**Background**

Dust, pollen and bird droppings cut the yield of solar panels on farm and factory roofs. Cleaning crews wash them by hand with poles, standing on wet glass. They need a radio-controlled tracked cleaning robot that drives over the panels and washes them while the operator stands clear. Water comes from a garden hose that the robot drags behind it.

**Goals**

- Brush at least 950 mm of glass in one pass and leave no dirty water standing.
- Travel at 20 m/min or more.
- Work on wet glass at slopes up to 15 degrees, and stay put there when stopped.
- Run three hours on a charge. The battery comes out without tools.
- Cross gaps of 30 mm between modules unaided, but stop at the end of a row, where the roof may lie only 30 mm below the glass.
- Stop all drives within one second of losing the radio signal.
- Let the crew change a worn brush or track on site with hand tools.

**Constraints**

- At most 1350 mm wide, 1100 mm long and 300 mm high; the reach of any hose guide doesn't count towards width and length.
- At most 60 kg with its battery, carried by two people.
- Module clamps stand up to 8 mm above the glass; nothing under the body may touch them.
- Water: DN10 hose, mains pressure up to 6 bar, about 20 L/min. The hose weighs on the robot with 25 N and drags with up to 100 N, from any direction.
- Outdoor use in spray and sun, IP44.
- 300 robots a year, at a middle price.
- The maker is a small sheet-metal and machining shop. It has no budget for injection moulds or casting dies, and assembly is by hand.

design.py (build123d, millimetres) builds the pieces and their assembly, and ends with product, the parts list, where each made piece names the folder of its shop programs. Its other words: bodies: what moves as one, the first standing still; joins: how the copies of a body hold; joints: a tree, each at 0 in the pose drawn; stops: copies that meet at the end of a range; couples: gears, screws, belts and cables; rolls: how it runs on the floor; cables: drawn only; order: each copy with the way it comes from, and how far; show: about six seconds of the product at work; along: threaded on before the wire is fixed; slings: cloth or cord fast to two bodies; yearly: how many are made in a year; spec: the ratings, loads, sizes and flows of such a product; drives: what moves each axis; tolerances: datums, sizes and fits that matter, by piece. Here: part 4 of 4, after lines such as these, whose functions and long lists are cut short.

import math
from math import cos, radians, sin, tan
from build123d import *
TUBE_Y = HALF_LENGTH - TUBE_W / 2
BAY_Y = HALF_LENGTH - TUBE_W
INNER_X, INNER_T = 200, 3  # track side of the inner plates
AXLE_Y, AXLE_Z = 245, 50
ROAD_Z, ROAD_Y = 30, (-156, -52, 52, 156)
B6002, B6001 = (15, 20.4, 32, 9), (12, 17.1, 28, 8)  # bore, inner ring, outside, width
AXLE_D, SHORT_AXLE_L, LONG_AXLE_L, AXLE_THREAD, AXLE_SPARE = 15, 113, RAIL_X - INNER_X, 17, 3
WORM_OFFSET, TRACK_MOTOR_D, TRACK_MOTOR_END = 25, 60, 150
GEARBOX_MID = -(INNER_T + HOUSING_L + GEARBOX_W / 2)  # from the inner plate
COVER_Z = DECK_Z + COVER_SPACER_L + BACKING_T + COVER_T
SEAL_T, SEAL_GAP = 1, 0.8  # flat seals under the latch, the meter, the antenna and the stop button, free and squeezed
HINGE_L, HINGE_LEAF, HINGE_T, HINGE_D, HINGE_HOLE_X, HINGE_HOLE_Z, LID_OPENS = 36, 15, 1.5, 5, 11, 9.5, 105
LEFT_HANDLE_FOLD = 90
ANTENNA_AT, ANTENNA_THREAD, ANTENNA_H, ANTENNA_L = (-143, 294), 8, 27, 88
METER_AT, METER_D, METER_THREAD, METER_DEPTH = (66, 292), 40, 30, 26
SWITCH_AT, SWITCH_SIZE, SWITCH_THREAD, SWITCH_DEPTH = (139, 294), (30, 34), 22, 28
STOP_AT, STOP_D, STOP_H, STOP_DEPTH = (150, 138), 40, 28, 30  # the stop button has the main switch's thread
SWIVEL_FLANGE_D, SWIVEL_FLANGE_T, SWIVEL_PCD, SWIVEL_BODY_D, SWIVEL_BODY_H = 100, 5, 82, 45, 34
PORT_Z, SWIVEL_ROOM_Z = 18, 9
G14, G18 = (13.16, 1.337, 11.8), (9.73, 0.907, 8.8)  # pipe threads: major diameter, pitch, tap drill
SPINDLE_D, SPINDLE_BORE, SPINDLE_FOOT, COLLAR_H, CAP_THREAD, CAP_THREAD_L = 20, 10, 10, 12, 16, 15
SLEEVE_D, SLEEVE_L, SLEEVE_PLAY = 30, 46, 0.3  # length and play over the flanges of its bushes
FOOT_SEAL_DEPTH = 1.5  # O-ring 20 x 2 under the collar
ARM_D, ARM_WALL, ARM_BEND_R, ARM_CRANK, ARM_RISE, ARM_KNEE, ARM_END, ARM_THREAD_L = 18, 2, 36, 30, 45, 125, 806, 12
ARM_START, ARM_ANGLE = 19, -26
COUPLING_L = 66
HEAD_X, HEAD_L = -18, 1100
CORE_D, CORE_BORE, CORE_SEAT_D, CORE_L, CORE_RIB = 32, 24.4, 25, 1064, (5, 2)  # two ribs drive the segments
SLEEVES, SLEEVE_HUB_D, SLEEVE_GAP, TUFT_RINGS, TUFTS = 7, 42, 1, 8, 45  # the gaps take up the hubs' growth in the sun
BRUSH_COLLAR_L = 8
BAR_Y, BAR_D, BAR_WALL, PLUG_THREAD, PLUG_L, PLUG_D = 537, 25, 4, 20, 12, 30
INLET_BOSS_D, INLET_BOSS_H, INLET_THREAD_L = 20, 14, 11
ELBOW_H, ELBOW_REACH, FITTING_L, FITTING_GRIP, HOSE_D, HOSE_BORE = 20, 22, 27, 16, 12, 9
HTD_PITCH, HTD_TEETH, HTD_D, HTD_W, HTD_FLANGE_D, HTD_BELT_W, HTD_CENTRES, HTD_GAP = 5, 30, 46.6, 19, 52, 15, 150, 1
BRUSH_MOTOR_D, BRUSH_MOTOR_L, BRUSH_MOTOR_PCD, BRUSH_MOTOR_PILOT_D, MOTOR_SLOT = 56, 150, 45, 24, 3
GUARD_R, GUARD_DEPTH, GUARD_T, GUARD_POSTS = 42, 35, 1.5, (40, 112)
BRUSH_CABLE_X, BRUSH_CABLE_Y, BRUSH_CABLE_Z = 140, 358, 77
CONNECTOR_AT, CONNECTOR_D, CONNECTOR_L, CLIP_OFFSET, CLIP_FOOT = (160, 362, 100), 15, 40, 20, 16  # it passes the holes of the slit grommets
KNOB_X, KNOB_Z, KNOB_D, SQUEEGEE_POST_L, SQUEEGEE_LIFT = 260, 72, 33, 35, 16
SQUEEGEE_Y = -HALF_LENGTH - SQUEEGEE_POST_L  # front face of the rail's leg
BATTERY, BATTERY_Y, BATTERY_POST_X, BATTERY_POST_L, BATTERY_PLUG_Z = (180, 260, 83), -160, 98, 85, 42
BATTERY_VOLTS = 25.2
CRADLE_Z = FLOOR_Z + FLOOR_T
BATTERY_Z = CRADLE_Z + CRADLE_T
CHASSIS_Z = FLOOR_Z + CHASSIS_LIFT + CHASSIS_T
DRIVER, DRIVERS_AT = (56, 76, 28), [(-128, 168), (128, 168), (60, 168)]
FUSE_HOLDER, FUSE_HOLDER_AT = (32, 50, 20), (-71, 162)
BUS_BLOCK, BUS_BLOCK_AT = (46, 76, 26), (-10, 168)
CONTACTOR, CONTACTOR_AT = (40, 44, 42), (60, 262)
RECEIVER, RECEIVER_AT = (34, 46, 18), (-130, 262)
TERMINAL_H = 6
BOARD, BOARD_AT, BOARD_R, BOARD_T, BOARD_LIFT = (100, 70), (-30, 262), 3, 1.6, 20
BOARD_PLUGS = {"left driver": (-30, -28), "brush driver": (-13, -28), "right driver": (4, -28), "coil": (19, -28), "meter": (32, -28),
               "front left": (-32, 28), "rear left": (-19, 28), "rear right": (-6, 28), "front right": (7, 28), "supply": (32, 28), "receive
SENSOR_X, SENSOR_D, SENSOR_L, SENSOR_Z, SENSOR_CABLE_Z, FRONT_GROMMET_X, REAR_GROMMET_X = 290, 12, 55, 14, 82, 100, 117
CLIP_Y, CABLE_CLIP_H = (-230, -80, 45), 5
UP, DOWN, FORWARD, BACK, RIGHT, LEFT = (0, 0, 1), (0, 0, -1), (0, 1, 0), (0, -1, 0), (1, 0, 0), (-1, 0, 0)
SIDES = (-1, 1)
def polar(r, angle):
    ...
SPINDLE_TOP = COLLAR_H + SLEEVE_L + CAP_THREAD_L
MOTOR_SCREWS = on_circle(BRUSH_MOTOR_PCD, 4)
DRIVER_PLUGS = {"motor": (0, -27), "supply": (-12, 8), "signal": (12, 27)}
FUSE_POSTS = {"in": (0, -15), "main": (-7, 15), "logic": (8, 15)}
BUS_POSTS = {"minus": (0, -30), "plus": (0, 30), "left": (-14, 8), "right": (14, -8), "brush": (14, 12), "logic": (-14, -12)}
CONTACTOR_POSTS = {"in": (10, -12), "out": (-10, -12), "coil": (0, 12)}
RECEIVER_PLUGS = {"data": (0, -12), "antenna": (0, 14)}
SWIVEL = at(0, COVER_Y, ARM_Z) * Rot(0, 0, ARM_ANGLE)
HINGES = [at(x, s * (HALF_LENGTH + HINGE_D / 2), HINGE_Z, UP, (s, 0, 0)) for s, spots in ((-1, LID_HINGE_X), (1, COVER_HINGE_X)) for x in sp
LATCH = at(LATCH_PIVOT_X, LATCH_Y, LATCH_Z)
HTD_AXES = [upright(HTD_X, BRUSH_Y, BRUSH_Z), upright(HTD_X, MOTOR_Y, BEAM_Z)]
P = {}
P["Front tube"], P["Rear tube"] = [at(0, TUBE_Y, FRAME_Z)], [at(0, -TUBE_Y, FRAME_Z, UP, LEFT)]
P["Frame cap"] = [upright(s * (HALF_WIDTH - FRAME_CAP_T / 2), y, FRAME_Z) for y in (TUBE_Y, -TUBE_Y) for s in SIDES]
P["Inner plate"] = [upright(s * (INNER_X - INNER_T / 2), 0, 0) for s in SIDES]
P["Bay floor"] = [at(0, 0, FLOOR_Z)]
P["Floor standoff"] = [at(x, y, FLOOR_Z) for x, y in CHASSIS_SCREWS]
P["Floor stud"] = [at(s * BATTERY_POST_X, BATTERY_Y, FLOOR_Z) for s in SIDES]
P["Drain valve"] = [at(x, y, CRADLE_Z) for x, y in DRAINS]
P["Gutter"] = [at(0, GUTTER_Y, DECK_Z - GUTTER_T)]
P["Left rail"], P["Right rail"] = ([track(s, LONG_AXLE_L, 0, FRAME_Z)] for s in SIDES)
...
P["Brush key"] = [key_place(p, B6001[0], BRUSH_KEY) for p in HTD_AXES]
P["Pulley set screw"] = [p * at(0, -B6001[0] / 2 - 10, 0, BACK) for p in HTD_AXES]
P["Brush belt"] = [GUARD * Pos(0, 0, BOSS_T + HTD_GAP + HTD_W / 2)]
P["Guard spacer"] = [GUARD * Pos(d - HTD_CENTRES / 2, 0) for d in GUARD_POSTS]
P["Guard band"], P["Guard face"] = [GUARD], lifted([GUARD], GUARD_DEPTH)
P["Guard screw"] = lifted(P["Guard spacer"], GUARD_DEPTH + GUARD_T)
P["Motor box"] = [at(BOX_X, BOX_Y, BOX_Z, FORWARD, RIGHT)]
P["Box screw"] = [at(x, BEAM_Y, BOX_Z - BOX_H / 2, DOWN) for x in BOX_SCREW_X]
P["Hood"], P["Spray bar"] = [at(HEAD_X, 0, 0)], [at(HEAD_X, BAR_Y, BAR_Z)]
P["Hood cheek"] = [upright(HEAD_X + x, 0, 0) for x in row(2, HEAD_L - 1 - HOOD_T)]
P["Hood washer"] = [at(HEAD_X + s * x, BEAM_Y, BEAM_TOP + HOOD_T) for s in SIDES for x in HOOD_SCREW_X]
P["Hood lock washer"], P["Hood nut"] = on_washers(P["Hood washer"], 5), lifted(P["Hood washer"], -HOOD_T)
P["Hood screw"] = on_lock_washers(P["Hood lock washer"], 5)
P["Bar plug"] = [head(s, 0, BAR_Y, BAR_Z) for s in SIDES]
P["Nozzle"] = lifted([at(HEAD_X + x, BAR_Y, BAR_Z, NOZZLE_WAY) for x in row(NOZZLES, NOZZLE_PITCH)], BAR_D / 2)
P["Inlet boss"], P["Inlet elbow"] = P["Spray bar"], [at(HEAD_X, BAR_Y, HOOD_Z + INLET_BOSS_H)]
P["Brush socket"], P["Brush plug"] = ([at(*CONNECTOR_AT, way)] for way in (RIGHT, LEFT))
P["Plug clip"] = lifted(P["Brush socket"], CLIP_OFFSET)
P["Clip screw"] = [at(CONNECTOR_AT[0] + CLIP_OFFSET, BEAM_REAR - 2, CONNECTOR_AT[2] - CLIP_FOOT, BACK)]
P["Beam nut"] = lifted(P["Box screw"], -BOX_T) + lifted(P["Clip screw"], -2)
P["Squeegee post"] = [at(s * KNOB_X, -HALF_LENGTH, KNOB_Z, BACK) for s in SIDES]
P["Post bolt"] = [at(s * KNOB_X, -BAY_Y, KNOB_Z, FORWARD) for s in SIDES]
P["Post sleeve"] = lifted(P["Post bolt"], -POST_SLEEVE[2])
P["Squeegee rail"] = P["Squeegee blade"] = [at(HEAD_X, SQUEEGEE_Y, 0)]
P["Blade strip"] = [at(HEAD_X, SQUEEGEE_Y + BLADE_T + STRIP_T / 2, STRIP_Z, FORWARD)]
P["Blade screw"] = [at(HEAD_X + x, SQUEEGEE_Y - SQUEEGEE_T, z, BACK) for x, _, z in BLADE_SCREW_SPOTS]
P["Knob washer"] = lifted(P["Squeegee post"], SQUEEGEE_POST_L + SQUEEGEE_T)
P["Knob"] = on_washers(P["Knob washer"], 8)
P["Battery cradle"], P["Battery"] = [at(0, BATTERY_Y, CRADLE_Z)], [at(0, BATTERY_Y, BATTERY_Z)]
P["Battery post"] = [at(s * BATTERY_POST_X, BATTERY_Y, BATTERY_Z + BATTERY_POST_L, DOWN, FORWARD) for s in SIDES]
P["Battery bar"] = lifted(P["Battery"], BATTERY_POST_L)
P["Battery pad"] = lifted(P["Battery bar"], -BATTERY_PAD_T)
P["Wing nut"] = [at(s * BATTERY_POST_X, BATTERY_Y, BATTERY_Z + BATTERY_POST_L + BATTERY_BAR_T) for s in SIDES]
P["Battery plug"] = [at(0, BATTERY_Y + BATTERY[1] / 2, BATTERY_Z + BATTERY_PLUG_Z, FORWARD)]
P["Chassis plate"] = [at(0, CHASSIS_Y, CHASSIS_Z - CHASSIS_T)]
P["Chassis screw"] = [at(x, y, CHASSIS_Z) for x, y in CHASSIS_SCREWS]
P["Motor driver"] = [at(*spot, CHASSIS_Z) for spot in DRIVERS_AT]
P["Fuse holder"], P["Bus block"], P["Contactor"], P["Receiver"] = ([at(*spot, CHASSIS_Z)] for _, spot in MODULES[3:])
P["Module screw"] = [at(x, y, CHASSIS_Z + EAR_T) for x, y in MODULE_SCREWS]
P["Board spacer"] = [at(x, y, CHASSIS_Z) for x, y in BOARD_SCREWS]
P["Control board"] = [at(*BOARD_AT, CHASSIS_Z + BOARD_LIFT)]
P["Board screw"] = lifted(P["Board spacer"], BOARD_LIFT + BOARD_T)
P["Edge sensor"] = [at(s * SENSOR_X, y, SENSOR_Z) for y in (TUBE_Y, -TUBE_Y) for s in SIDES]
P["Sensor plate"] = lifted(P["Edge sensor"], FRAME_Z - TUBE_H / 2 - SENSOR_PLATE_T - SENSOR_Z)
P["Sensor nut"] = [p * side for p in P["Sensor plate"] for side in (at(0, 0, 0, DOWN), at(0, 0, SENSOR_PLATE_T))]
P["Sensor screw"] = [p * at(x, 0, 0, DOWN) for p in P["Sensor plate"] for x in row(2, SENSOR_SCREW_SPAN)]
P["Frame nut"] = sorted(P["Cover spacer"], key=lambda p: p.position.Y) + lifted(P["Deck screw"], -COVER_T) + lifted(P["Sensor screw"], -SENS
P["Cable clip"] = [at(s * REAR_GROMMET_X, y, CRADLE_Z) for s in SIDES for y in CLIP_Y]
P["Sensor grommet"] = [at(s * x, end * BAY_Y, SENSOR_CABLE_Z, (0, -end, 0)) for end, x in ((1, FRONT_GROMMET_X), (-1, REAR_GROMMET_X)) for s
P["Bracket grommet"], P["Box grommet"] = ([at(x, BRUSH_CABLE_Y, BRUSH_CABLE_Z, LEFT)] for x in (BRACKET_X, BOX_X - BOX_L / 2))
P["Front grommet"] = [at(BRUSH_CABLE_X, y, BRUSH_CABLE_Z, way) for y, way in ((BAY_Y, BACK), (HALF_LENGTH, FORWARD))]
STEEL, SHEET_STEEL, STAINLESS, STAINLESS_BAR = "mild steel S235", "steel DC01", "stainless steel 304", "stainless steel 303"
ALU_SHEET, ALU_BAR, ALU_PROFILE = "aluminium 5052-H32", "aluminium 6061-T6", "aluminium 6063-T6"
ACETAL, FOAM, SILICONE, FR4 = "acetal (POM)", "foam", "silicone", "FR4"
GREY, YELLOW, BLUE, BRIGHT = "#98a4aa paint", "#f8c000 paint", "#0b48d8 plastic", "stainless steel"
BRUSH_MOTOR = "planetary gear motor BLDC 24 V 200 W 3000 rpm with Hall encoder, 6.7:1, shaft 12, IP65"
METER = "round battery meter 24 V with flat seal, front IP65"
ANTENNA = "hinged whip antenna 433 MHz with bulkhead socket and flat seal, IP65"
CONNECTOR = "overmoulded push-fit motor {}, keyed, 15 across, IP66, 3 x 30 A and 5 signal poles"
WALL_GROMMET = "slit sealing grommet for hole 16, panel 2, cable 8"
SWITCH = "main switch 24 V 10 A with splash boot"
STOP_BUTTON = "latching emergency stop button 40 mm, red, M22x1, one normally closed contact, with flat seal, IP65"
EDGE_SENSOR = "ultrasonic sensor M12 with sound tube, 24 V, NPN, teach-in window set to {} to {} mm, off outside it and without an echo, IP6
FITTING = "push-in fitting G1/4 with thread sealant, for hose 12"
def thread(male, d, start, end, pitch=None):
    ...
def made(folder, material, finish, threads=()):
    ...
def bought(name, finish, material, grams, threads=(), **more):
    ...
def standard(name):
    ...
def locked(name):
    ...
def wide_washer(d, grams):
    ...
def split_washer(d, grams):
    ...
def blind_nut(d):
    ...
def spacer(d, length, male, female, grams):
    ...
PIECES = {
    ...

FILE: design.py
    "Latch cam": made("latch_cam", STAINLESS, BRIGHT),
    "Cam screw": locked("ISO7380 M5x10"),
    "Antenna": bought(ANTENNA, "black plastic", "TPE", 18, [thread(True, ANTENNA_THREAD, (0, 0, 0), (0, 0, -12), 1)]),
    "Antenna seal": bought(ANTENNA, "black rubber", "rubber EPDM", 0.2),
    "Antenna nut": standard("ISO4035 M8x1"),
    "Battery meter": bought(METER, "black plastic", "ABS", 22, [thread(True, METER_THREAD, (0, 0, 0), (0, 0, -METER_DEPTH), 1.5)]),
    "Meter seal": bought(METER, "black rubber", "rubber EPDM", 0.6),
    "Meter nut": bought("knurled plastic ring nut M30x1.5", "black plastic", "PA6", 3, [thread(False, METER_THREAD, (0, 0, 0), (0, 0, 6), 1.5)]),
    "Main switch": bought(SWITCH, "light grey plastic", "PA6", 18, [thread(True, SWITCH_THREAD, (0, 0, 0), (0, 0, -14), 1)]),
    "Switch boot": bought(SWITCH, "#e9dfdc plastic", "silicone", 2),
    "Switch nut": bought("plastic lock nut M22x1", "black plastic", "PA6", 2, [thread(False, SWITCH_THREAD, (0, 0, 0), (0, 0, 4), 1)]),
    "Stop button": bought(STOP_BUTTON, "#c8201c plastic", "PA6", 40, [thread(True, SWITCH_THREAD, (0, 0, 0), (0, 0, -14), 1)]),
    "Stop seal": bought(STOP_BUTTON, "black rubber", "rubber EPDM", 0.4),
    "Swivel base": made("swivel_base", ALU_BAR, "aluminium", [thread(False, SPINDLE_D, (0, 0, SWIVEL_BODY_H - FOOT_SEAL_DEPTH), (0, 0, SWIVEL_BODY_H - SPINDLE_FOOT - 3), 1.5), thread(False, G14[0], (0, SWIVEL_BODY_D / 2, PORT_Z), (0, SPINDLE_D / 2, PORT_Z), G14[1])]),
    "Swivel screw": standard("ISO4762 M5x20"),
    "Swivel nut": standard("ISO7040 M5"),
    "Swivel spindle": made("swivel_spindle", STAINLESS_BAR, BRIGHT, [thread(True, SPINDLE_D, (0, 0, -SPINDLE_FOOT), (0, 0, -2.5), 1.5), thread(True, CAP_THREAD, (0, 0, SPINDLE_TOP), (0, 0, COLLAR_H + SLEEVE_L + 2.5), 1.5)]),
    "Swivel O-ring": {"bought": "ORING 17x2", "material": "rubber EPDM"},
    "Foot O-ring": {"bought": "ORING 20x2", "material": "rubber EPDM"},
    "Swivel sleeve": made("swivel_sleeve", STAINLESS, BRIGHT),
    "Swivel bush": bought("flanged plain bearing ISO 3547 20 x 23 x 7, self-lubricating polymer for wet use, 35 MPa", "dark grey plastic", "acetal (POM)", 1.7),
    "Arm socket": made("arm_socket", STAINLESS, BRIGHT),
    "Hose arm": made("hose_arm", STAINLESS, BRIGHT, [thread(True, ARM_D, (ARM_END, 0, ARM_RISE), (ARM_END - ARM_THREAD_L, 0, ARM_RISE), 1.5)]),
    "Hose coupling": bought("quick coupling for water hose DN10, female M18x1.5 with thread sealant, 10 bar", "brass", "brass", 130, [thread(False, ARM_D, (0, 0, 0), (0, 0, ARM_THREAD_L - 2), 1.5)]),
    "Swivel washer": standard("ISO7089 M16"),
    "Cap nut": bought("cap nut DIN 917 M16x1.5 with nylon patch, stainless", BRIGHT, "stainless steel", 42, [thread(False, CAP_THREAD, (0, 0, 0), (0, 0, 13.5), 1.5)]),
    "Push-in fitting": bought(FITTING, "brass", "brass", 34, [thread(True, G14[0], (0, 0, 0), (0, 0, -9), G14[1])]),
    "Fitting collet": bought(FITTING, BLUE, "acetal (POM)", 1),
    "Link hose": bought("polyurethane hose 12 x 9, 8 bar", BLUE, "TPU", 17, flexible=True),

    "Beam": made("beam", ALU_PROFILE, GREY),
    "Beam cap": made("beam_cap", ALU_SHEET, GREY),
    "Bracket": made("bracket", ALU_SHEET, GREY),
    "Cable bracket": made("cable_bracket", ALU_SHEET, GREY),
    "Bracket shim": made("bracket_shim", STAINLESS, BRIGHT),
    "Bracket washer": wide_washer(8, 5),
    "Bracket lock washer": split_washer(8, 1.6),
    "Bracket bolt": locked("ISO4017 M8x20"),
    "Bite nut": blind_nut(6),
    "Bite screw": standard("ISO4017 M6x35"),
    "Bite lock nut": standard("ISO4032 M6"),
    "End plate dowel": standard("ISO2338 4x10"),
    "End plate": made("end_plate", ALU_SHEET, GREY),
    "Drive plate": made("drive_plate", ALU_SHEET, GREY),
    "End plate washer": wide_washer(8, 5),
    "End plate lock washer": split_washer(8, 1.6),
    "End plate bolt": standard("ISO4017 M8x25"),
    "Bearing boss": made("bearing_boss", ALU_BAR, GREY),
    "Brush bearing inner": {"bought": "BEARING 6001 with rubber seals"},
    "Brush bearing outer": {"bought": "BEARING 6001 with rubber seals"},
    "Boss screw": locked("ISO7380 M4x12"),
    "Roller core": made("roller_core", ALU_PROFILE, "aluminium"),
    "Idle stub": made("idle_stub", STAINLESS_BAR, BRIGHT),
    "Drive stub": made("drive_stub", STAINLESS_BAR, BRIGHT),
    "Stub pin": standard("ISO2338 5x30"),
    "Bristle sleeve": bought("roller brush segment 136 x 151, bore 32 with two keyways, nylon 612 bristles in a polypropylene hub", "black plastic", "PP", 210),
    "Brush collar": made("brush_collar", STAINLESS_BAR, BRIGHT, [thread(False, 4, (0, SLEEVE_HUB_D / 2, BRUSH_COLLAR_L / 2), (0, CORE_D / 2, BRUSH_COLLAR_L / 2))]),
    "Collar set screw": locked("ISO4026 M4x5"),
    "Brush gearmotor": bought(BRUSH_MOTOR, "black paint", "aluminium", 1600, [thread(False, 5, (x, y, 0), (x, y, -11)) for x, y in MOTOR_SCREWS]),
    "Brush gearmotor output": bought(BRUSH_MOTOR, "steel", "steel", 50),
    "Motor washer": standard("ISO7089 M5"),
    "Motor screw": locked("ISO4017 M5x16"),
    "Belt pulley": bought("timing pulley HTD 5M, 30 teeth, for belt 15, bore 12 with keyway", "aluminium", "aluminium", 80, [thread(False, 4, (0, -HTD_D / 2 + 2, 0), (0, -B6001[0] / 2, 0))]),
    "Brush key": bought("parallel key DIN 6885 A 4x4x14", "steel", "steel", 2),
    "Pulley set screw": locked("ISO4026 M4x10"),
    "Brush belt": bought("timing belt HTD 450-5M-15", "black rubber", "rubber", 28),
    "Guard spacer": spacer(4, GUARD_DEPTH, 5, 10, 11),
    "Guard band": made("guard_band", ALU_SHEET, GREY),
    "Guard face": made("guard_face", ALU_SHEET, GREY),
    "Guard screw": locked("ISO7380 M4x8"),
    "Motor box": made("motor_box", ALU_SHEET, GREY),
    "Box screw": locked("ISO7380 M4x12"),
    "Hood": made("hood", ALU_SHEET, GREY),
    "Hood cheek": made("hood_cheek", ALU_SHEET, GREY),
    "Spray bar": made("spray_bar", ALU_PROFILE, GREY),
    "Hood washer": standard("ISO7089 M5"),
    "Hood lock washer": split_washer(5, 0.4),
    "Hood screw": standard("ISO4762 M5x16"),
    "Hood nut": blind_nut(5),
    "Beam nut": blind_nut(4),
    "Bar plug": bought("screw plug M20x1.5 with hexagon socket and EPDM seal, stainless", BRIGHT, "stainless steel", 48, [thread(True, PLUG_THREAD, (0, 0, 0), (0, 0, 2 - PLUG_L), 1.5)]),
    "Nozzle": bought("flat fan nozzle G1/8 with thread sealant, 110 degrees, 3.3 L/min at 4 bar, stainless", BRIGHT, "stainless steel", 14, [thread(True, G18[0], (0, 0, 0), (0, 0, -6), G18[1])]),
    "Inlet boss": made("inlet_boss", ALU_PROFILE, GREY, [thread(False, G14[0], (0, 0, BAR_D / 2 + INLET_BOSS_H), (0, 0, BAR_D / 2 + INLET_BOSS_H - INLET_THREAD_L), G14[1])]),
    "Inlet elbow": bought("elbow G1/4 male and female with thread sealant, brass", "brass", "brass", 48, [thread(True, G14[0], (0, 0, 0), (0, 0, -9), G14[1]), thread(False, G14[0], (0, -ELBOW_REACH, ELBOW_H), (0, 10 - ELBOW_REACH, ELBOW_H), G14[1])]),
    "Brush socket": bought(CONNECTOR.format("socket"), "black plastic", "PA6", 18),
    "Brush plug": bought(CONNECTOR.format("plug"), "black plastic", "PA6", 18),
    "Plug clip": bought("open spring clip 15 mm with screw foot, nylon", "black plastic", "PA6", 2),
    "Clip screw": locked("ISO7380 M4x12"),
    "Squeegee post": spacer(8, SQUEEGEE_POST_L, 0, SQUEEGEE_POST_L, 28),
    "Post bolt": locked("ISO4017 M8x45"),
    "Post sleeve": bought("spacer sleeve 12 x 8.4 x 28, stainless", BRIGHT, "stainless steel", 13),
    "Squeegee rail": made("squeegee_rail", ALU_SHEET, "aluminium"),
    "Squeegee blade": made("squeegee_blade", SILICONE, "#d9d6c8 rubber"),
    "Blade strip": made("blade_strip", ALU_PROFILE, "aluminium"),
    "Blade screw": locked("ISO7380 M4x10"),
    "Knob washer": standard("ISO7089 M8"),
    "Knob": bought("star knob 33 mm with stud M8x16", "black plastic", "PA6", 24, [thread(True, 8, (0, 0, 0), (0, 0, -16))]),
    "Battery cradle": made("battery_cradle", ALU_SHEET, "aluminium"),
    "Battery post": spacer(5, BATTERY_POST_L, 12, 12, 57),
    "Battery": bought(f"lithium-ion battery pack 7S8P 21700, {BATTERY_VOLTS} V 40 Ah (1008 Wh) with BMS protection and thermistor, 60 A, 100 A peak", "#27509b plastic", "ABS", 4800),
    "Battery bar": made("battery_bar", ALU_SHEET, "aluminium"),
    "Battery pad": made("battery_pad", FOAM, "black foam"),
    "Wing nut": standard("DIN315 M5"),
    "Battery plug": bought("keyed anti-spark battery plug QS8, 110 A", "black plastic", "PA6", 25),
    "Chassis plate": made("chassis_plate", ALU_SHEET, "aluminium"),
    "Chassis screw": locked("ISO7380 M4x12"),
    "Motor driver": bought("BLDC motor driver 24 V, 15 A, 25 A peak, with Hall inputs and current limit", "black paint", "aluminium", 210),
    "Fuse holder": bought("fuse holder with main fuse 60 A and logic fuse 3 A, 32 V", "black plastic", "PA6", 50),
    "Bus block": bought("terminal block with plus and minus bars, 80 A, three outlets fused 25 A", "black plastic", "PA6", 120),
    "Contactor": bought("contactor 24 V coil 3 W, contact 80 A", "black plastic", "PA6", 110),
    "Receiver": bought("radio receiver 433 MHz, 5 V, serial output and a stop relay 1 A that opens on the remote's stop button or after 0.5 s without signal", "black plastic", "ABS", 25),
    "Module screw": locked("ISO7380 M4x8"),
    "Board spacer": spacer(3, BOARD_LIFT, 5, 6, 2),
    "Control board": made("control_board", FR4, "green"),
    "Board screw": standard("ISO7380 M3x6"),
    "Edge sensor": bought(EDGE_SENSOR, "nickel", "brass", 25, [thread(True, SENSOR_D, (0, 0, 0), (0, 0, SENSOR_L - 4), 1)]),
    "Sensor nut": bought("sensor lock nut M12x1, nickel-plated brass", "nickel", "brass", 4, [thread(False, SENSOR_D, (0, 0, 0), (0, 0, 4), 1)]),
    "Sensor plate": made("sensor_plate", STAINLESS, BRIGHT),
    "Sensor screw": locked("ISO7380 M4x12"),
    "Cable clip": bought("self-adhesive cable tie base 12 x 12 with its tie, nylon", "black plastic", "PA6", 1),
    "Sensor grommet": bought("slit sealing grommet for hole 12, panel 2, cable 3.5", "black rubber", "rubber EPDM", 1),
    "Bracket grommet": bought("slit grommet for hole 16, panel 6, cable 8", "black rubber", "rubber EPDM", 2),
    "Front grommet": bought(WALL_GROMMET, "black rubber", "rubber EPDM", 2),
    "Box grommet": bought(WALL_GROMMET, "black rubber", "rubber EPDM", 2),
}


# ---------------------------------------------------------------- bodies, joins and joints
def c(name, *numbers):
    """Copies of a piece by number; all of them if none is given."""
    return [f"{name}-{n}" for n in numbers or range(1, len(P[name]) + 1)]


def share(k, parts, *names):
    """The k-th of so many equal shares of each piece's copies; share(0, 2, ...) is the left side."""
    return [copy for name in names for copy in c(name)[k * len(P[name]) // parts:(k + 1) * len(P[name]) // parts]]


def every(*names):
    return share(0, 1, *names)


def joined(how, firsts, seconds):
    """Each of firsts is joined to its share of seconds."""
    return [[firsts[k * len(firsts) // len(seconds)], second, how] for k, second in enumerate(seconds)]


def hinge(name, place, axis, on="frame", **more):
    return {"name": name, "type": "hinge", "on": on, "moves": name, "at": list(place.position), "axis": list(axis), **more}


SIDE_NAMES = ("left", "right")
WHEEL_NAMES = ("idler", "return wheel", *[f"road wheel {n + 1}" for n in range(len(ROAD_Y))])
# each wheel with its joint, its axle and its place in the rows of bearings and clips
WHEELS = [(f"{side} {name}", wheel, axle_copy, len(WHEEL_NAMES) * k + n) for k, side in enumerate(SIDE_NAMES)
          for n, (name, wheel, axle_copy) in enumerate(zip(WHEEL_NAMES, share(k, 2, "Idler", "Road wheel"), share(k, 2, "Long axle", "Short axle")))]
HANDLE_NAMES = ("left handle", "right handle", "brush handle")
SQUEEGEE = ("Squeegee rail", "Squeegee blade", "Blade strip", "Blade screw")

BODIES = {
    # the front cover swings up on its stay with its four screws, the link hose and the arm off, and the brush head tilts by its bite screws with its bolts slack; both count as frame here
    "frame": c("Front tube"),
    **{f"{side} track": share(k, 2, "Drive pulley", "Pulley key", "Drive shaft", "Gear key", "Shaft spacer", "Drive bearing inner",
                              "Flange bearing insert", "Insert set screw", "Track gearmotor output") for k, side in enumerate(SIDE_NAMES)},
    **{name: [wheel, *share(n, len(WHEELS), "Wheel bearing outer")] for name, wheel, _, n in WHEELS},
    "brush": every("Roller core", "Idle stub", "Drive stub", "Stub pin", "Bristle sleeve", "Brush collar", "Collar set screw", "Brush bearing inner") + share(0, 2, "Belt pulley", "Brush key", "Pulley set screw"),
    "brush motor": c("Brush gearmotor output") + share(1, 2, "Belt pulley", "Brush key", "Pulley set screw"),
    "hose swivel": every("Swivel sleeve", "Swivel bush", "Arm socket", "Hose arm", "Hose coupling"),
    "lid": every("Lid", "Lid gasket", "Lid hinge leaf", "Latch body", "Latch seal", "Latch nut", "Stay washer", "Stay screw", "Stay gripper") + c("Hinge nut", 1, 2, 3, 4) + c("Hinge screw", 1, 2, 3, 4),
    "latch": every("Latch handle", "Latch cam", "Cam screw"),
    "squeegee": every(*SQUEEGEE),
    **{name: [bail] for name, bail in zip(HANDLE_NAMES, c("Handle bail"))},
}

JOINS = [
    # MIG and TIG welds, ground flush where they show; the floor's laps on the tubes are welded shut all round. The hidden beads are left off
    *joined("weld", every("Front tube", "Rear tube"), c("Frame cap")),
    *[[piece, plate, "weld"] for plate in c("Inner plate") for piece in every("Front tube", "Rear tube", "Bay floor", "Gutter")],
    *joined("weld", every("Bay floor"), every("Front tube", "Rear tube")),
    *joined("weld", c("Beam"), every("Beam cap", "Bracket", "Cable bracket")),
    *joined("weld", c("Hood"), every("Spray bar", "Hood cheek")),
    ["Spray bar-1", "Inlet boss-1", "weld"], ["Backing plate-1", "Stay lug-1", "weld"],
    ["Guard band-1", "Guard face-1", "weld"], ["Swivel sleeve-1", "Arm socket-1", "weld"], ["Arm socket-1", "Hose arm-1", "weld"],
    *joined("press", c("Bay floor"), every("Floor standoff", "Floor stud", "Drain valve")),
    *joined("crimp", c("Beam"), every("Hood nut", "Beam nut", "Bite nut")), *joined("crimp", c("Gutter"), c("Frame nut")[:2]), *joined("crimp", c("Front tube"), c("Jack nut")),
    *[[tube, copy, "crimp"] for name, first_nut in (("Frame nut", 2), ("Hinge base nut", 0)) for copy, place in list(zip(c(name), P[name]))[first_nut:]
      for tube in ["Front tube-1" if place.position.Y > 0 else "Rear tube-1"]],
    *joined("press", c("Lid"), c("Hinge nut")[:4]), *joined("press", c("Front cover"), c("Hinge nut")[4:]),
    *joined("press", [wheel for _, wheel, _, _ in WHEELS], c("Wheel bearing outer")),
    *joined("press", c("Bearing housing"), c("Drive bearing outer")), *joined("press", c("Drive shaft"), c("Drive bearing inner")),
    *joined("press", c("Drive shaft"), c("Gear key")), *joined("press", c("Drive shaft"), c("Pulley key")),
    *joined("press", every("Drive stub", "Brush gearmotor output"), c("Brush key")),
    *joined("press", every("Idle stub", "Drive stub"), c("Stub pin")), *joined("press", c("Roller core"), c("Stub pin")),
    *joined("press", c("Roller core"), every("Idle stub", "Drive stub")), *joined("press", every("Idle stub", "Drive stub"), c("Brush bearing inner")),
    *joined("press", c("Beam cap"), c("End plate dowel")), *joined("press", c("Swivel sleeve"), c("Swivel bush")), ["Inner plate-2", "Blanking plug-1", "press"],
    ["Front cover-1", "Backing plate-1", "glue"], ["Backing plate-1", "Cover gasket-1", "glue"],  # the plate is bedded in sealant all round; its film is left off
    ["Swivel base-1", "Swivel spindle-1", "glue"],  # tightened by its flats, with medium thread lock against the turning arm; it can be undone
    ["Lid-1", "Lid gasket-1", "glue"], ["Battery bar-1", "Battery pad-1", "glue"], *joined("glue", c("Bay floor"), c("Cable clip")),
    *joined("press", c("Link hose"), c("Push-in fitting")),  # pushed home by hand and gripped by the collets' teeth
    ["Battery-1", "Battery plug-1", "press"], ["Brush socket-1", "Brush plug-1", "press"],  # plugs that a hand pulls out
    ["Plug clip-1", "Brush socket-1", "clamp"],
]

JOINTS = [
    *[hinge(f"{side} track", place, LEFT) for side, place in zip(SIDE_NAMES, P["Drive pulley"])],
    *[hinge(name, P[wheel.rpartition("-")[0]][int(wheel.rpartition("-")[2]) - 1], LEFT) for name, wheel, _, _ in WHEELS],
    hinge("brush", P["Roller core"][0], LEFT),  # the controller turns it the way the tracks run, so that it helps them
    hinge("brush motor", HTD_AXES[1], LEFT),
    hinge("hose swivel", SWIVEL, UP),
    hinge("lid", HINGES[0], RIGHT, range=[0, LID_OPENS], after={"latch": 90}, holds_by="hand"),
    hinge("latch", LATCH, UP, on="lid", range=[0, 90], holds_by=["Latch handle-1", "Latch body-1"]),
    *[hinge(name, place, axis, range=[-fold, 90 - fold], holds_by=[f"Handle bail-{k + 1}", f"Handle post-{2 * k + 1}"])
      for k, (name, place, axis, fold) in enumerate(zip(HANDLE_NAMES, P["Handle bail"], (FORWARD, BACK, RIGHT), (LEFT_HANDLE_FOLD, 0, 0)))],
    # it works at the end of its slots; fully lifted, the blade hangs straight and 8 mm clear of the glass
    {"name": "squeegee", "type": "slide", "on": "frame", "moves": "squeegee", "at": [0, SQUEEGEE_Y, KNOB_Z], "axis": list(UP), "range": [0, SQUEEGEE_LIFT],
     "holds_by": ["Knob washer-1", "Squeegee rail-1"]},
]

STOPS = [
    {"joint": "lid", "at": LID_OPENS, "between": ["Lid-1", "Lid hinge base-1"]},  # the stay comes taut at the same angle
    *[{"joint": "latch", "at": end, "between": ["Latch handle-1", "Latch body-1"]} for end in (0, 90)],
    *[{"joint": "squeegee", "at": end, "between": ["Squeegee rail-1", "Knob-1"]} for end in (0, SQUEEGEE_LIFT)],
]

COUPLES = [
    {"follows": "brush motor", "drive": "brush", "between": ["Belt pulley-2", "Belt pulley-1"], "belt": "Brush belt-1"},
    *[{"follows": name, "drive": f"{name.split()[0]} track", "between": [wheel, f"Drive pulley-{n // len(WHEEL_NAMES) + 1}"], "belt": f"Track belt-{n // len(WHEEL_NAMES) + 1}"}
      for name, wheel, _, n in WHEELS],
]


# ---------------------------------------------------------------- order of assembly
def put(copies, way, travel):
    return [{"put": copies, "from": list(way), "travel": travel}]


def steered(copies, *moves):
    """Straight moves, from the place outward."""
    return {"put": copies, "path": [list(move) for move in moves]}


def first(*copies):
    return [{"put": list(copies)}]


def fit(copies, travel=40, along=UP):
    """Each copy comes in along its own axis; those that come the same way share a step."""
    ways = {}
    for copy in copies:
        name, _, number = copy.rpartition("-")
        place = P[name][int(number) - 1]
        ways.setdefault(tuple(round(v, 4) + 0.0 for v in (place * Pos(*along)).position - place.position), []).append(copy)
    return [step for way, some in ways.items() for step in put(some, way, travel)]


def group(name, steps, way, travel):
    return [{"group": name, "steps": steps}, *put([f"@{name}"], way, travel)]


def wheel_steps(name, wheel, axle_copy, n, out):
    inner, outer, clips = (share(n, len(WHEELS), piece) for piece in ("Wheel bearing inner", "Wheel bearing outer", "Axle clip"))
    steps = first(wheel) + fit(inner + outer, 15) + put([axle_copy], out, 130) + fit(clips, 20, LEFT)
    return group(name, steps, out, 160)


def track_steps(k):
    side, out, inward = SIDE_NAMES[k], (SIDES[k], 0, 0), (-SIDES[k], 0, 0)
    own = lambda *names: share(k, 2, *names)
    drive = (first(*own("Bearing housing")) + put(own("Drive bearing inner", "Drive bearing outer"), out, 20) + put(own("Drive shaft"), out, 70) + fit(own("Gear key"), 10)
             + put(own("Track gearmotor", "Track gearmotor output"), inward, 50))
    idler, *wheels = WHEELS[k * len(WHEEL_NAMES):(k + 1) * len(WHEEL_NAMES)]
    axle_bolt = lambda n: fit(c("Axle washer", n), 10) + fit(c("Axle lock washer", n), 10) + fit(c("Axle bolt", n), 22)
    tensioner = lambda plate, n: fit(own(plate), 25) + fit(c("Jack washer", n)) + fit(c("Jack screw", n), 55) + axle_bolt(n)
    stay = [steered(c("Lid stay"), (4, 0, 0), (0, 0, 120))]
    return [
        {"group": f"{side} drive", "steps": drive}, steered([f"@{side} drive"], Vector(inward) * (LONG_AXLE_L + 5), (0, 0, 120)),
        *fit(own("Gearbox screw")), *fit(own("Pulley key"), 10), *put(own("Drive pulley"), out, 150), *put(own("Shaft spacer"), out, 30),
        # each axle is held by its flats and screwed to the inner plate as it comes
        *[step for wheel, screw in zip(wheels, own("Axle screw"))
          for step in (*wheel_steps(*wheel, out), *stay * (screw == "Axle screw-1"), steered([screw], Vector(inward) * 90, (0, -20, 0), (0, 0, 120)))],
        *wheel_steps(*idler, out), *tensioner("Inner tension plate", 2 * k + 1),
        {"put": own("Track belt"), "in_place": "wound"},  # endless: it slides on with 6 mm to spare while the idler hangs slack at the back of its slot
        *put(own("Carrier"), out, 50), *fit(own("Axle screw")[5:], 20), *put(own("Flange bearing", "Flange bearing insert"), out, 25),
        *put(c(f"{side.title()} rail"), out, 60), *put(own("Rail shim"), out, 30), *fit(own("Rail washer")), *fit(own("Rail bolt"), 50), *fit(own("Rail nut"), 16),
        # with the rail bolted home and the belt still slack, the flange bearing is tightened where the shaft holds it, and its set screw last
        *fit(own("Flange bearing washer")), *fit(own("Flange bearing lock washer")), *fit(own("Flange bearing screw")),
        steered(own("Flange bearing nut"), Vector(inward) * 9, (0, 0, 80)), *fit(own("Insert set screw"), 10),
        *tensioner("Tension plate", 2 * k + 2), *axle_bolt(5 + k),
    ]


def handle_steps(k):
    screws = share(k, 3, "Handle screw")
    return put(share(k, 3, "Handle post", "Handle bail"), UP, 30) + ([steered(screws, (0, 0, -28), (SIDES[k] * 30, 0, 0))] if k < 2 else fit(screws, 100))


def end_plate_steps(k):
    return [step for name in ("End plate washer", "End plate lock washer", "End plate bolt") for step in fit(share(k, 2, name))]


def hinge_steps(name, numbers):
    return [step for n in numbers for step in fit([f"{name} hinge base-{n}", f"{name} hinge leaf-{n}"], 15, FORWARD)]


ORDER = [
    *first("Front tube-1"), *put(c("Frame cap", 1), LEFT, 20), *put(c("Frame cap", 2), RIGHT, 20), *put(c("Inner plate"), BACK, 30), *put(c("Rear tube"), BACK, 30),
    *put(c("Frame cap", 3), LEFT, 20), *put(c("Frame cap", 4), RIGHT, 20),
    *group("floor", first("Bay floor-1") + put(every("Floor standoff", "Floor stud"), DOWN, 15), DOWN, 120), *put(c("Gutter"), UP, 30),
    *fit(every("Frame nut", "Hinge base nut", "Jack nut"), 15), *fit(every("Drain valve", "Blanking plug"), 10), *fit(c("Front grommet")),
    *[step for k in range(4) for step in group(f"sensor {k + 1}", first(*share(k, 4, "Sensor plate")) + put(share(k, 4, "Edge sensor"), DOWN, 50) + fit(share(k, 4, "Sensor nut")), DOWN, 50)],
    *fit(c("Sensor screw"), 15), *fit(c("Sensor grommet")),  # slit: they follow the leads, which are drawn through with their plugs on
    *fit(c("Post sleeve"), 35), *fit(c("Post bolt"), 50), *fit(c("Squeegee post"), 20),
    *track_steps(0), *track_steps(1), *fit(c("Cable clip"), 120),
    *group("electrics", first("Chassis plate-1") + fit(every("Motor driver", "Fuse holder", "Bus block", "Contactor", "Receiver", "Board spacer")) + fit(c("Module screw"))
           + fit(c("Control board")) + fit(c("Board screw")), UP, 120), *fit(c("Chassis screw")),
    *put(c("Battery cradle"), UP, 120), *put(c("Battery post"), UP, 20), *fit(c("Cover spacer")),
    *group("front cover", [
        *first("Front cover-1"), *fit(c("Hinge nut")[4:], 10), *group("backing", first("Backing plate-1") + put(c("Stay lug"), DOWN, 10), DOWN, 40), *put(c("Cover gasket"), DOWN, 40),
        *put(every("Cover stay tube", "Cover stay rod"), DOWN, 40), *fit(c("Cover stay screw", 2), 15), *fit(c("Swivel base")), *fit(c("Swivel screw")), *fit(c("Swivel nut")), *fit(c("Foot O-ring")),
        *fit(every("Antenna", "Antenna seal", "Battery meter", "Meter seal", "Main switch", "Switch boot", "Stop button", "Stop seal")), *fit(every("Antenna nut", "Meter nut", "Switch nut")),
        *group("spindle", first("Swivel spindle-1") + [{"put": c("Swivel O-ring"), "in_place": "opened"}], UP, 20),  # the rings are stretched over it
        *fit(share(0, 2, "Push-in fitting", "Fitting collet"), 15)], UP, 60),
    *fit(c("Cover screw")), *hinge_steps("Cover", (1, 2, 3)), *fit(c("Hinge screw")[4:] + c("Hinge base screw")[4:], 12), steered(c("Cover stay screw", 1), (-18, 0, 0), (0, 0, 60)),
    *[steered([cover], (s * 5, 0, 0), (0, 0, 40)) for s, cover in zip(SIDES, c("Track cover"))], *fit(c("Deck screw")), *handle_steps(0), *handle_steps(1),
    *put(c("Line eye", 1), LEFT, 30), *put(c("Line eye", 2), RIGHT, 30), *fit(c("Line eye lock washer"), 10), *fit(c("Line eye bolt"), 25),
    *group("beam", [
        *first("Beam-1"), *fit(c("Beam cap"), 20), *put(every("Bracket", "Cable bracket"), BACK, 20), *fit(every("Hood nut", "Beam nut", "Bite nut"), 20), *fit(c("End plate dowel"), 15),
        *[step for n in (1, 2) for step in group(f"bite screw {n}", first(f"Bite screw-{n}") + put(c("Bite lock nut", n), FORWARD, 25), BACK, 20)],
        *fit(c("Bracket grommet"), 15), *group("plug clip", first("Brush socket-1") + put(c("Plug clip"), RIGHT, 35), BACK, 30), *fit(c("Clip screw"), 15)], UP, 90),
    # the bare beam rests on its bite screws, set to a gauge, and a socket reaches all four bolts; once the motor is on, a ring spanner reaches the two beside it
    *fit(c("Bracket washer"), 10), *fit(c("Bracket lock washer"), 10), *fit(c("Bracket bolt"), 25), *put(c("Bracket shim"), UP, 75),
    *group("drive side", [
        *first("Drive plate-1"), *group("drive boss", first("Bearing boss-2") + put(share(1, 2, "Brush bearing inner", "Brush bearing outer"), LEFT, 15), RIGHT, 15), *fit(share(1, 2, "Boss screw"), 15),
        *put(every("Brush gearmotor", "Brush gearmotor output"), LEFT, 50), *fit(c("Motor washer")), *fit(c("Motor screw"))], RIGHT, 170), *end_plate_steps(1),
    *group("roller", [*first("Roller core-1"), *fit(every("Idle stub", "Drive stub"), 45), *put(c("Stub pin"), UP, 35), *fit(c("Brush collar", 2), 60), *fit(c("Collar set screw", 2), 10),
                      *[step for copy in reversed(c("Bristle sleeve")) for step in put([copy], LEFT, HEAD_L + 30)], *fit(c("Brush collar", 1), 50), *fit(c("Collar set screw", 1), 10),
                      *fit(share(0, 2, "Brush bearing inner", "Brush bearing outer"), 25)], LEFT, 60),

    *group("idle side", [*first("End plate-1"), *fit(c("Bearing boss", 1), 15), *fit(share(0, 2, "Boss screw"), 15)], LEFT, 40), *end_plate_steps(0),
    *fit(c("Brush key"), 10), *fit(c("Guard spacer"), 10),
    # the endless belt is laid round both pulleys, and the three slide on together; the set screws are then tightened from inside the loop
    *group("belt drive", first(*c("Belt pulley")) + fit(c("Pulley set screw"), 20) + [{"put": c("Brush belt"), "in_place": "wound"}], RIGHT, 40),
    *group("guard", first("Guard band-1") + put(c("Guard face"), RIGHT, 10), RIGHT, 45), *fit(c("Guard screw")),
    *group("motor box", first("Motor box-1") + fit(c("Box grommet"), 15), BACK, 100), *fit(c("Box screw")),
    *group("hood", [*first("Hood-1"), *put(c("Spray bar"), FORWARD, 20), *put(c("Hood cheek", 1), LEFT, 10), *put(c("Hood cheek", 2), RIGHT, 10),
                    *fit(every("Inlet boss", "Bar plug", "Nozzle"), 20), *fit(c("Inlet elbow"), 15), *fit(share(1, 2, "Push-in fitting", "Fitting collet"), 15)], UP, 80),
    *fit(c("Hood washer")), *fit(c("Hood lock washer")), *fit(c("Hood screw")), *handle_steps(2), *fit(c("Brush plug"), 12),
    {"put": c("Link hose"), "in_place": "threaded"},  # bowed by hand and pushed into both fittings
    *put(c("Battery"), UP, 130), *group("battery bar", first("Battery bar-1") + put(c("Battery pad"), DOWN, 10), UP, 50), *fit(c("Wing nut")), *fit(c("Battery plug"), 15),
    {"group": "lid", "steps": [*first("Lid-1"), *fit(c("Hinge nut")[:4], 10), *put(c("Lid gasket"), DOWN, 25), *put(c("Stay gripper"), DOWN, 25), *fit(c("Stay washer")), *fit(c("Stay screw")),
                   *fit(every("Latch body", "Latch seal", "Latch handle")), *fit(c("Latch nut")), *put(c("Latch cam"), DOWN, 10), *fit(c("Cam screw"))]},
    steered(["@lid"], (0, -8.5, 0), (0, 0, 60)),  # the stay's cord is led into its gripper afterwards, with the lid open
    *hinge_steps("Lid", (1, 2)), *fit(c("Hinge screw")[:4] + c("Hinge base screw")[:4], 12),
    *group("squeegee", first("Squeegee rail-1") + put(c("Squeegee blade"), FORWARD, 60) + fit(c("Blade strip"), 30) + fit(c("Blade screw")), BACK, 40), *fit(c("Knob washer")), *fit(c("Knob")),
    *group("arm", first("Swivel sleeve-1") + fit(c("Arm socket"), 10) + fit(c("Hose arm"), 15, RIGHT) + fit(c("Swivel bush"), 10) + fit(c("Hose coupling"), 15), UP, 70),
    *fit(c("Swivel washer")), *fit(c("Cap nut")),
]


# ---------------------------------------------------------------- wiring
def lead(d, colour, *corners):
    """A cable through corners, each rounded to a little over three diameters."""
    corners = [Vector(*p) for p in corners]
    ways = [(b - a).normalized() for a, b in zip(corners, corners[1:])]
    through = [(corners[0], ways[0])]
    for p, before, after in zip(corners[1:], ways, ways[1:]):
        reach = 3.2 * d * tan(radians(before.get_angle(after)) / 2)
        through += [(p - before * reach, before), (p + after * reach, after)]
    through.append((corners[-1], ways[-1]))
    return {"d": d, "finish": f"{colour} rubber", "through": [["frame", [round(v, 2) for v in p], [round(v, 4) for v in way]] for p, way in through]}


def terminal(size, spot, offset):
    return spot[0] + offset[0], spot[1] + offset[1], CHASSIS_Z + size[2] + TERMINAL_H


def over(point, z):
    return point[0], point[1], z


def bridge(d, colour, a, b, z):
    """Up from one terminal, across at height z and square on to the other."""
    return lead(d, colour, a, over(a, z), over(b, z), b)


def looped(d, a, b, z, *bight):
    """The same by way of a bight, which lets the front cover swing open."""
    return lead(d, "black", a, over(a, z), *[over(corner, z) for corner in bight], over(b, z), b)


driver = lambda k, plug: terminal(DRIVER, DRIVERS_AT[k], DRIVER_PLUGS[plug])
fuse = lambda post: terminal(FUSE_HOLDER, FUSE_HOLDER_AT, FUSE_POSTS[post])
bus = lambda post: terminal(BUS_BLOCK, BUS_BLOCK_AT, BUS_POSTS[post])
contactor = lambda post: terminal(CONTACTOR, CONTACTOR_AT, CONTACTOR_POSTS[post])
receiver = lambda plug: terminal(RECEIVER, RECEIVER_AT, RECEIVER_PLUGS[plug])
board = lambda plug, dx=0: (BOARD_AT[0] + BOARD_PLUGS[plug][0] + dx, BOARD_AT[1] + BOARD_PLUGS[plug][1], CHASSIS_Z + BOARD_LIFT + BOARD_T)
switch = lambda dx: (SWITCH_AT[0] + dx, SWITCH_AT[1], COVER_Z - SWITCH_DEPTH)


def battery_lead(colour, dx, end, z):
    start = dx, BATTERY_Y + BATTERY[1] / 2 + 24, BATTERY_Z + BATTERY_PLUG_Z
    return lead(5.2, colour, start, (dx, 30, start[2]), (end[0], 95, z), over(end, z), end)


def track_motor_lead(k):
    x, z, end = SIDES[k] * (INNER_X + GEARBOX_MID), AXLE_Z + WORM_OFFSET + 17, driver(k, "motor")
    return lead(8, "black", (x, TRACK_MOTOR_END - AXLE_Y, z), (x, -40, z), (end[0], 60, z), over(end, z), end)


def sensor_lead(s, end, plug, turn_y):
    """Through the cross tube and its grommet; the rear ones are tied down along the floor."""
    x, z, low = s * (FRONT_GROMMET_X if end > 0 else REAR_GROMMET_X), SENSOR_CABLE_Z, CRADLE_Z + CABLE_CLIP_H
    top = s * SENSOR_X, end * TUBE_Y, SENSOR_Z + SENSOR_L
    floor = [(x, 20 - BAY_Y, z), (x, 20 - BAY_Y, low), (x, 95, low), (x, 95, z)] * (end < 0)
    return lead(3.5, "grey", top, over(top, z), (x, end * (TUBE_Y + 3), z), *floor, (x, turn_y, z), over(board(plug), z), board(plug))


def brush_leads():
    """From the driver to the plug, with a loop of slack behind the beam, and from the socket to the motor."""
    (x, y, z), low, start = CONNECTOR_AT, 48, driver(2, "motor")
    return [lead(8, "black", start, over(start, 116), (BRUSH_CABLE_X - 40, 190, 116), (BRUSH_CABLE_X, 240, BRUSH_CABLE_Z + 8), (BRUSH_CABLE_X, 285, BRUSH_CABLE_Z),
                 (BRUSH_CABLE_X, y, BRUSH_CABLE_Z), (100, y, BRUSH_CABLE_Z), (70, y, low), (20, y, low), (20, y, z), (x - CONNECTOR_L, y, z)),
            lead(8, "black", (x + CONNECTOR_L, y, z), (240, y, z), (300, BRUSH_CABLE_Y, BRUSH_CABLE_Z), (HEAD_X + HEAD_L / 2 - BRUSH_MOTOR_L, BRUSH_CABLE_Y, BRUSH_CABLE_Z))]


# Rails: 25.2 V from the battery (60 A; the three peaks add up to 52) through its plug and the main fuse to the contactor, on 6 mm2 silicone wire, and from there to the plus bar;
#        25.2 V (3 A) through the logic fuse and the main switch to the control board; 5 V (0.5 A) from the board's converter.
# Track motors (8 A, 16 A peak) and brush motor (10 A, 20 A peak): one driver each, fed from the bars through 25 A on 2 x 2.5 mm2; one cable takes phases and Hall signals.
# The board gives each driver speed and direction and reads its speed pulses; it reads the receiver and four edge sensors, and feeds the meter.
# The contactor's coil lies in series with the stop button on the front cover, the receiver's stop relay and the board's transistor: that button, the one on the remote or loss of radio drops it
# without the controller, and so does the main switch, which cuts all drives. The worms hold the robot; there is no brake or fan.
CABLES = [
    battery_lead("red", -6, fuse("in"), 74), battery_lead("black", 6, bus("minus"), 78),
    bridge(5.2, "red", fuse("main"), contactor("out"), 106), bridge(5.2, "red", contactor("in"), bus("plus"), 98),
    *[bridge(6.5, "black", bus(side), driver(k, "supply"), z) for k, (side, z) in enumerate((("left", 87), ("right", 100), ("brush", 87)))],
    track_motor_lead(0), track_motor_lead(1), *brush_leads(),
    *[bridge(3.5, "grey", board(f"{side} driver"), driver(k, "signal"), z) for k, (side, z) in enumerate((("left", 78), ("right", 78), ("brush", 91)))],
    sensor_lead(-1, 1, "front left", 300), sensor_lead(1, 1, "front right", 304), sensor_lead(-1, -1, "rear left", 250), sensor_lead(1, -1, "rear right", 215),
    bridge(4, "grey", board("receiver"), receiver("data"), 66), bridge(3, "grey", board("coil"), contactor("coil"), 113),
    looped(2.8, receiver("antenna"), (*ANTENNA_AT, COVER_Z + SEAL_GAP - 12), 98, (-130, 220), (-160, 220)), looped(3, board("meter"), (*METER_AT, COVER_Z + SEAL_GAP - METER_DEPTH), 90, (30, 200)),
    looped(2.8, board("stop"), (*STOP_AT, COVER_Z + SEAL_GAP - STOP_DEPTH), 99, (165, 264)),
    bridge(2, "red", fuse("logic"), switch(-4), 94), bridge(2, "red", board("supply", 1.25), switch(4), 102), bridge(2, "black", bus("logic"), board("supply", -1.25), 72),
]

product = {
    "name": "Tracked solar panel cleaning robot",
    "yearly": 300,
    "pieces": PIECES,
    "bodies": BODIES,
    "joins": JOINS,
    "joints": JOINTS,
    "stops": STOPS,
    "couples": COUPLES,
    "slings": [["Lid stay-1", "frame", "lid"]],
    # it is the belts round these pulleys that touch the glass, and each track is driven on its own
    "rolls": {"along": list(FORWARD), "wheels": [[f"{side} track", f"Drive pulley-{k + 1}"] for k, side in enumerate(SIDE_NAMES)], "driven_by": "left track"},
    "drives": [
        *[{"joint": f"{side} track", "by": share(k, 2, "Track gearmotor", "Track gearmotor output"), "rated": 8, "peak": 16, "speed": 480} for k, side in enumerate(SIDE_NAMES)],  # 0.45 N m x 40 x 45%
        {"joint": "brush", "by": every("Brush gearmotor", "Brush gearmotor output"), "rated": 3.7, "peak": 7.4, "speed": 2680},  # 0.64 N m x 6.7 x 87%
    ],
    "cables": CABLES,
    "order": ORDER,
    "tolerances": {"together": [["Roller core", "Idle stub"], ["Roller core", "Drive stub"]]},  # each pin hole is reamed through both, once the stub is pressed home
    "show": [
        {"move": {"left track": 360, "right track": 360, "brush": 1800, "hose swivel": -64}, "seconds": 3, "steady": True},
        {"move": {"left track": 720, "right track": 720, "brush": 3600, "hose swivel": -190}, "seconds": 3, "steady": True},
    ],
    "spec": {
        "grams": 48100,
        # the mean draw: 130 W at the tracks with the hose's full drag, 126 W at the brush at half its torque, 7 W for coil and logic; 3 hours take 79% of the pack
        "volts": BATTERY_VOLTS, "watts": 265, "run_hours": 3,
        "ip": 44, "use": "outdoor, wet",  # both covers shut on gaskets, and the floor drains through valves
        "flows": [{"of": "water", "bar": 6, "in": list((P["Hose coupling"][0] * Pos(0, 0, COUPLING_L - 5)).position), "out": list((P["Nozzle"][0] * Pos(0, 0, 12)).position), "bore": 1.5}],
        "loads": [{"on": "Hose coupling-1", "newtons": 25, "way": list(DOWN)},  # the hose's weight, and its drag along the arm
                  {"on": "Hose coupling-1", "newtons": 100, "way": [*polar(1, ARM_ANGLE), 0]}],
    },
}
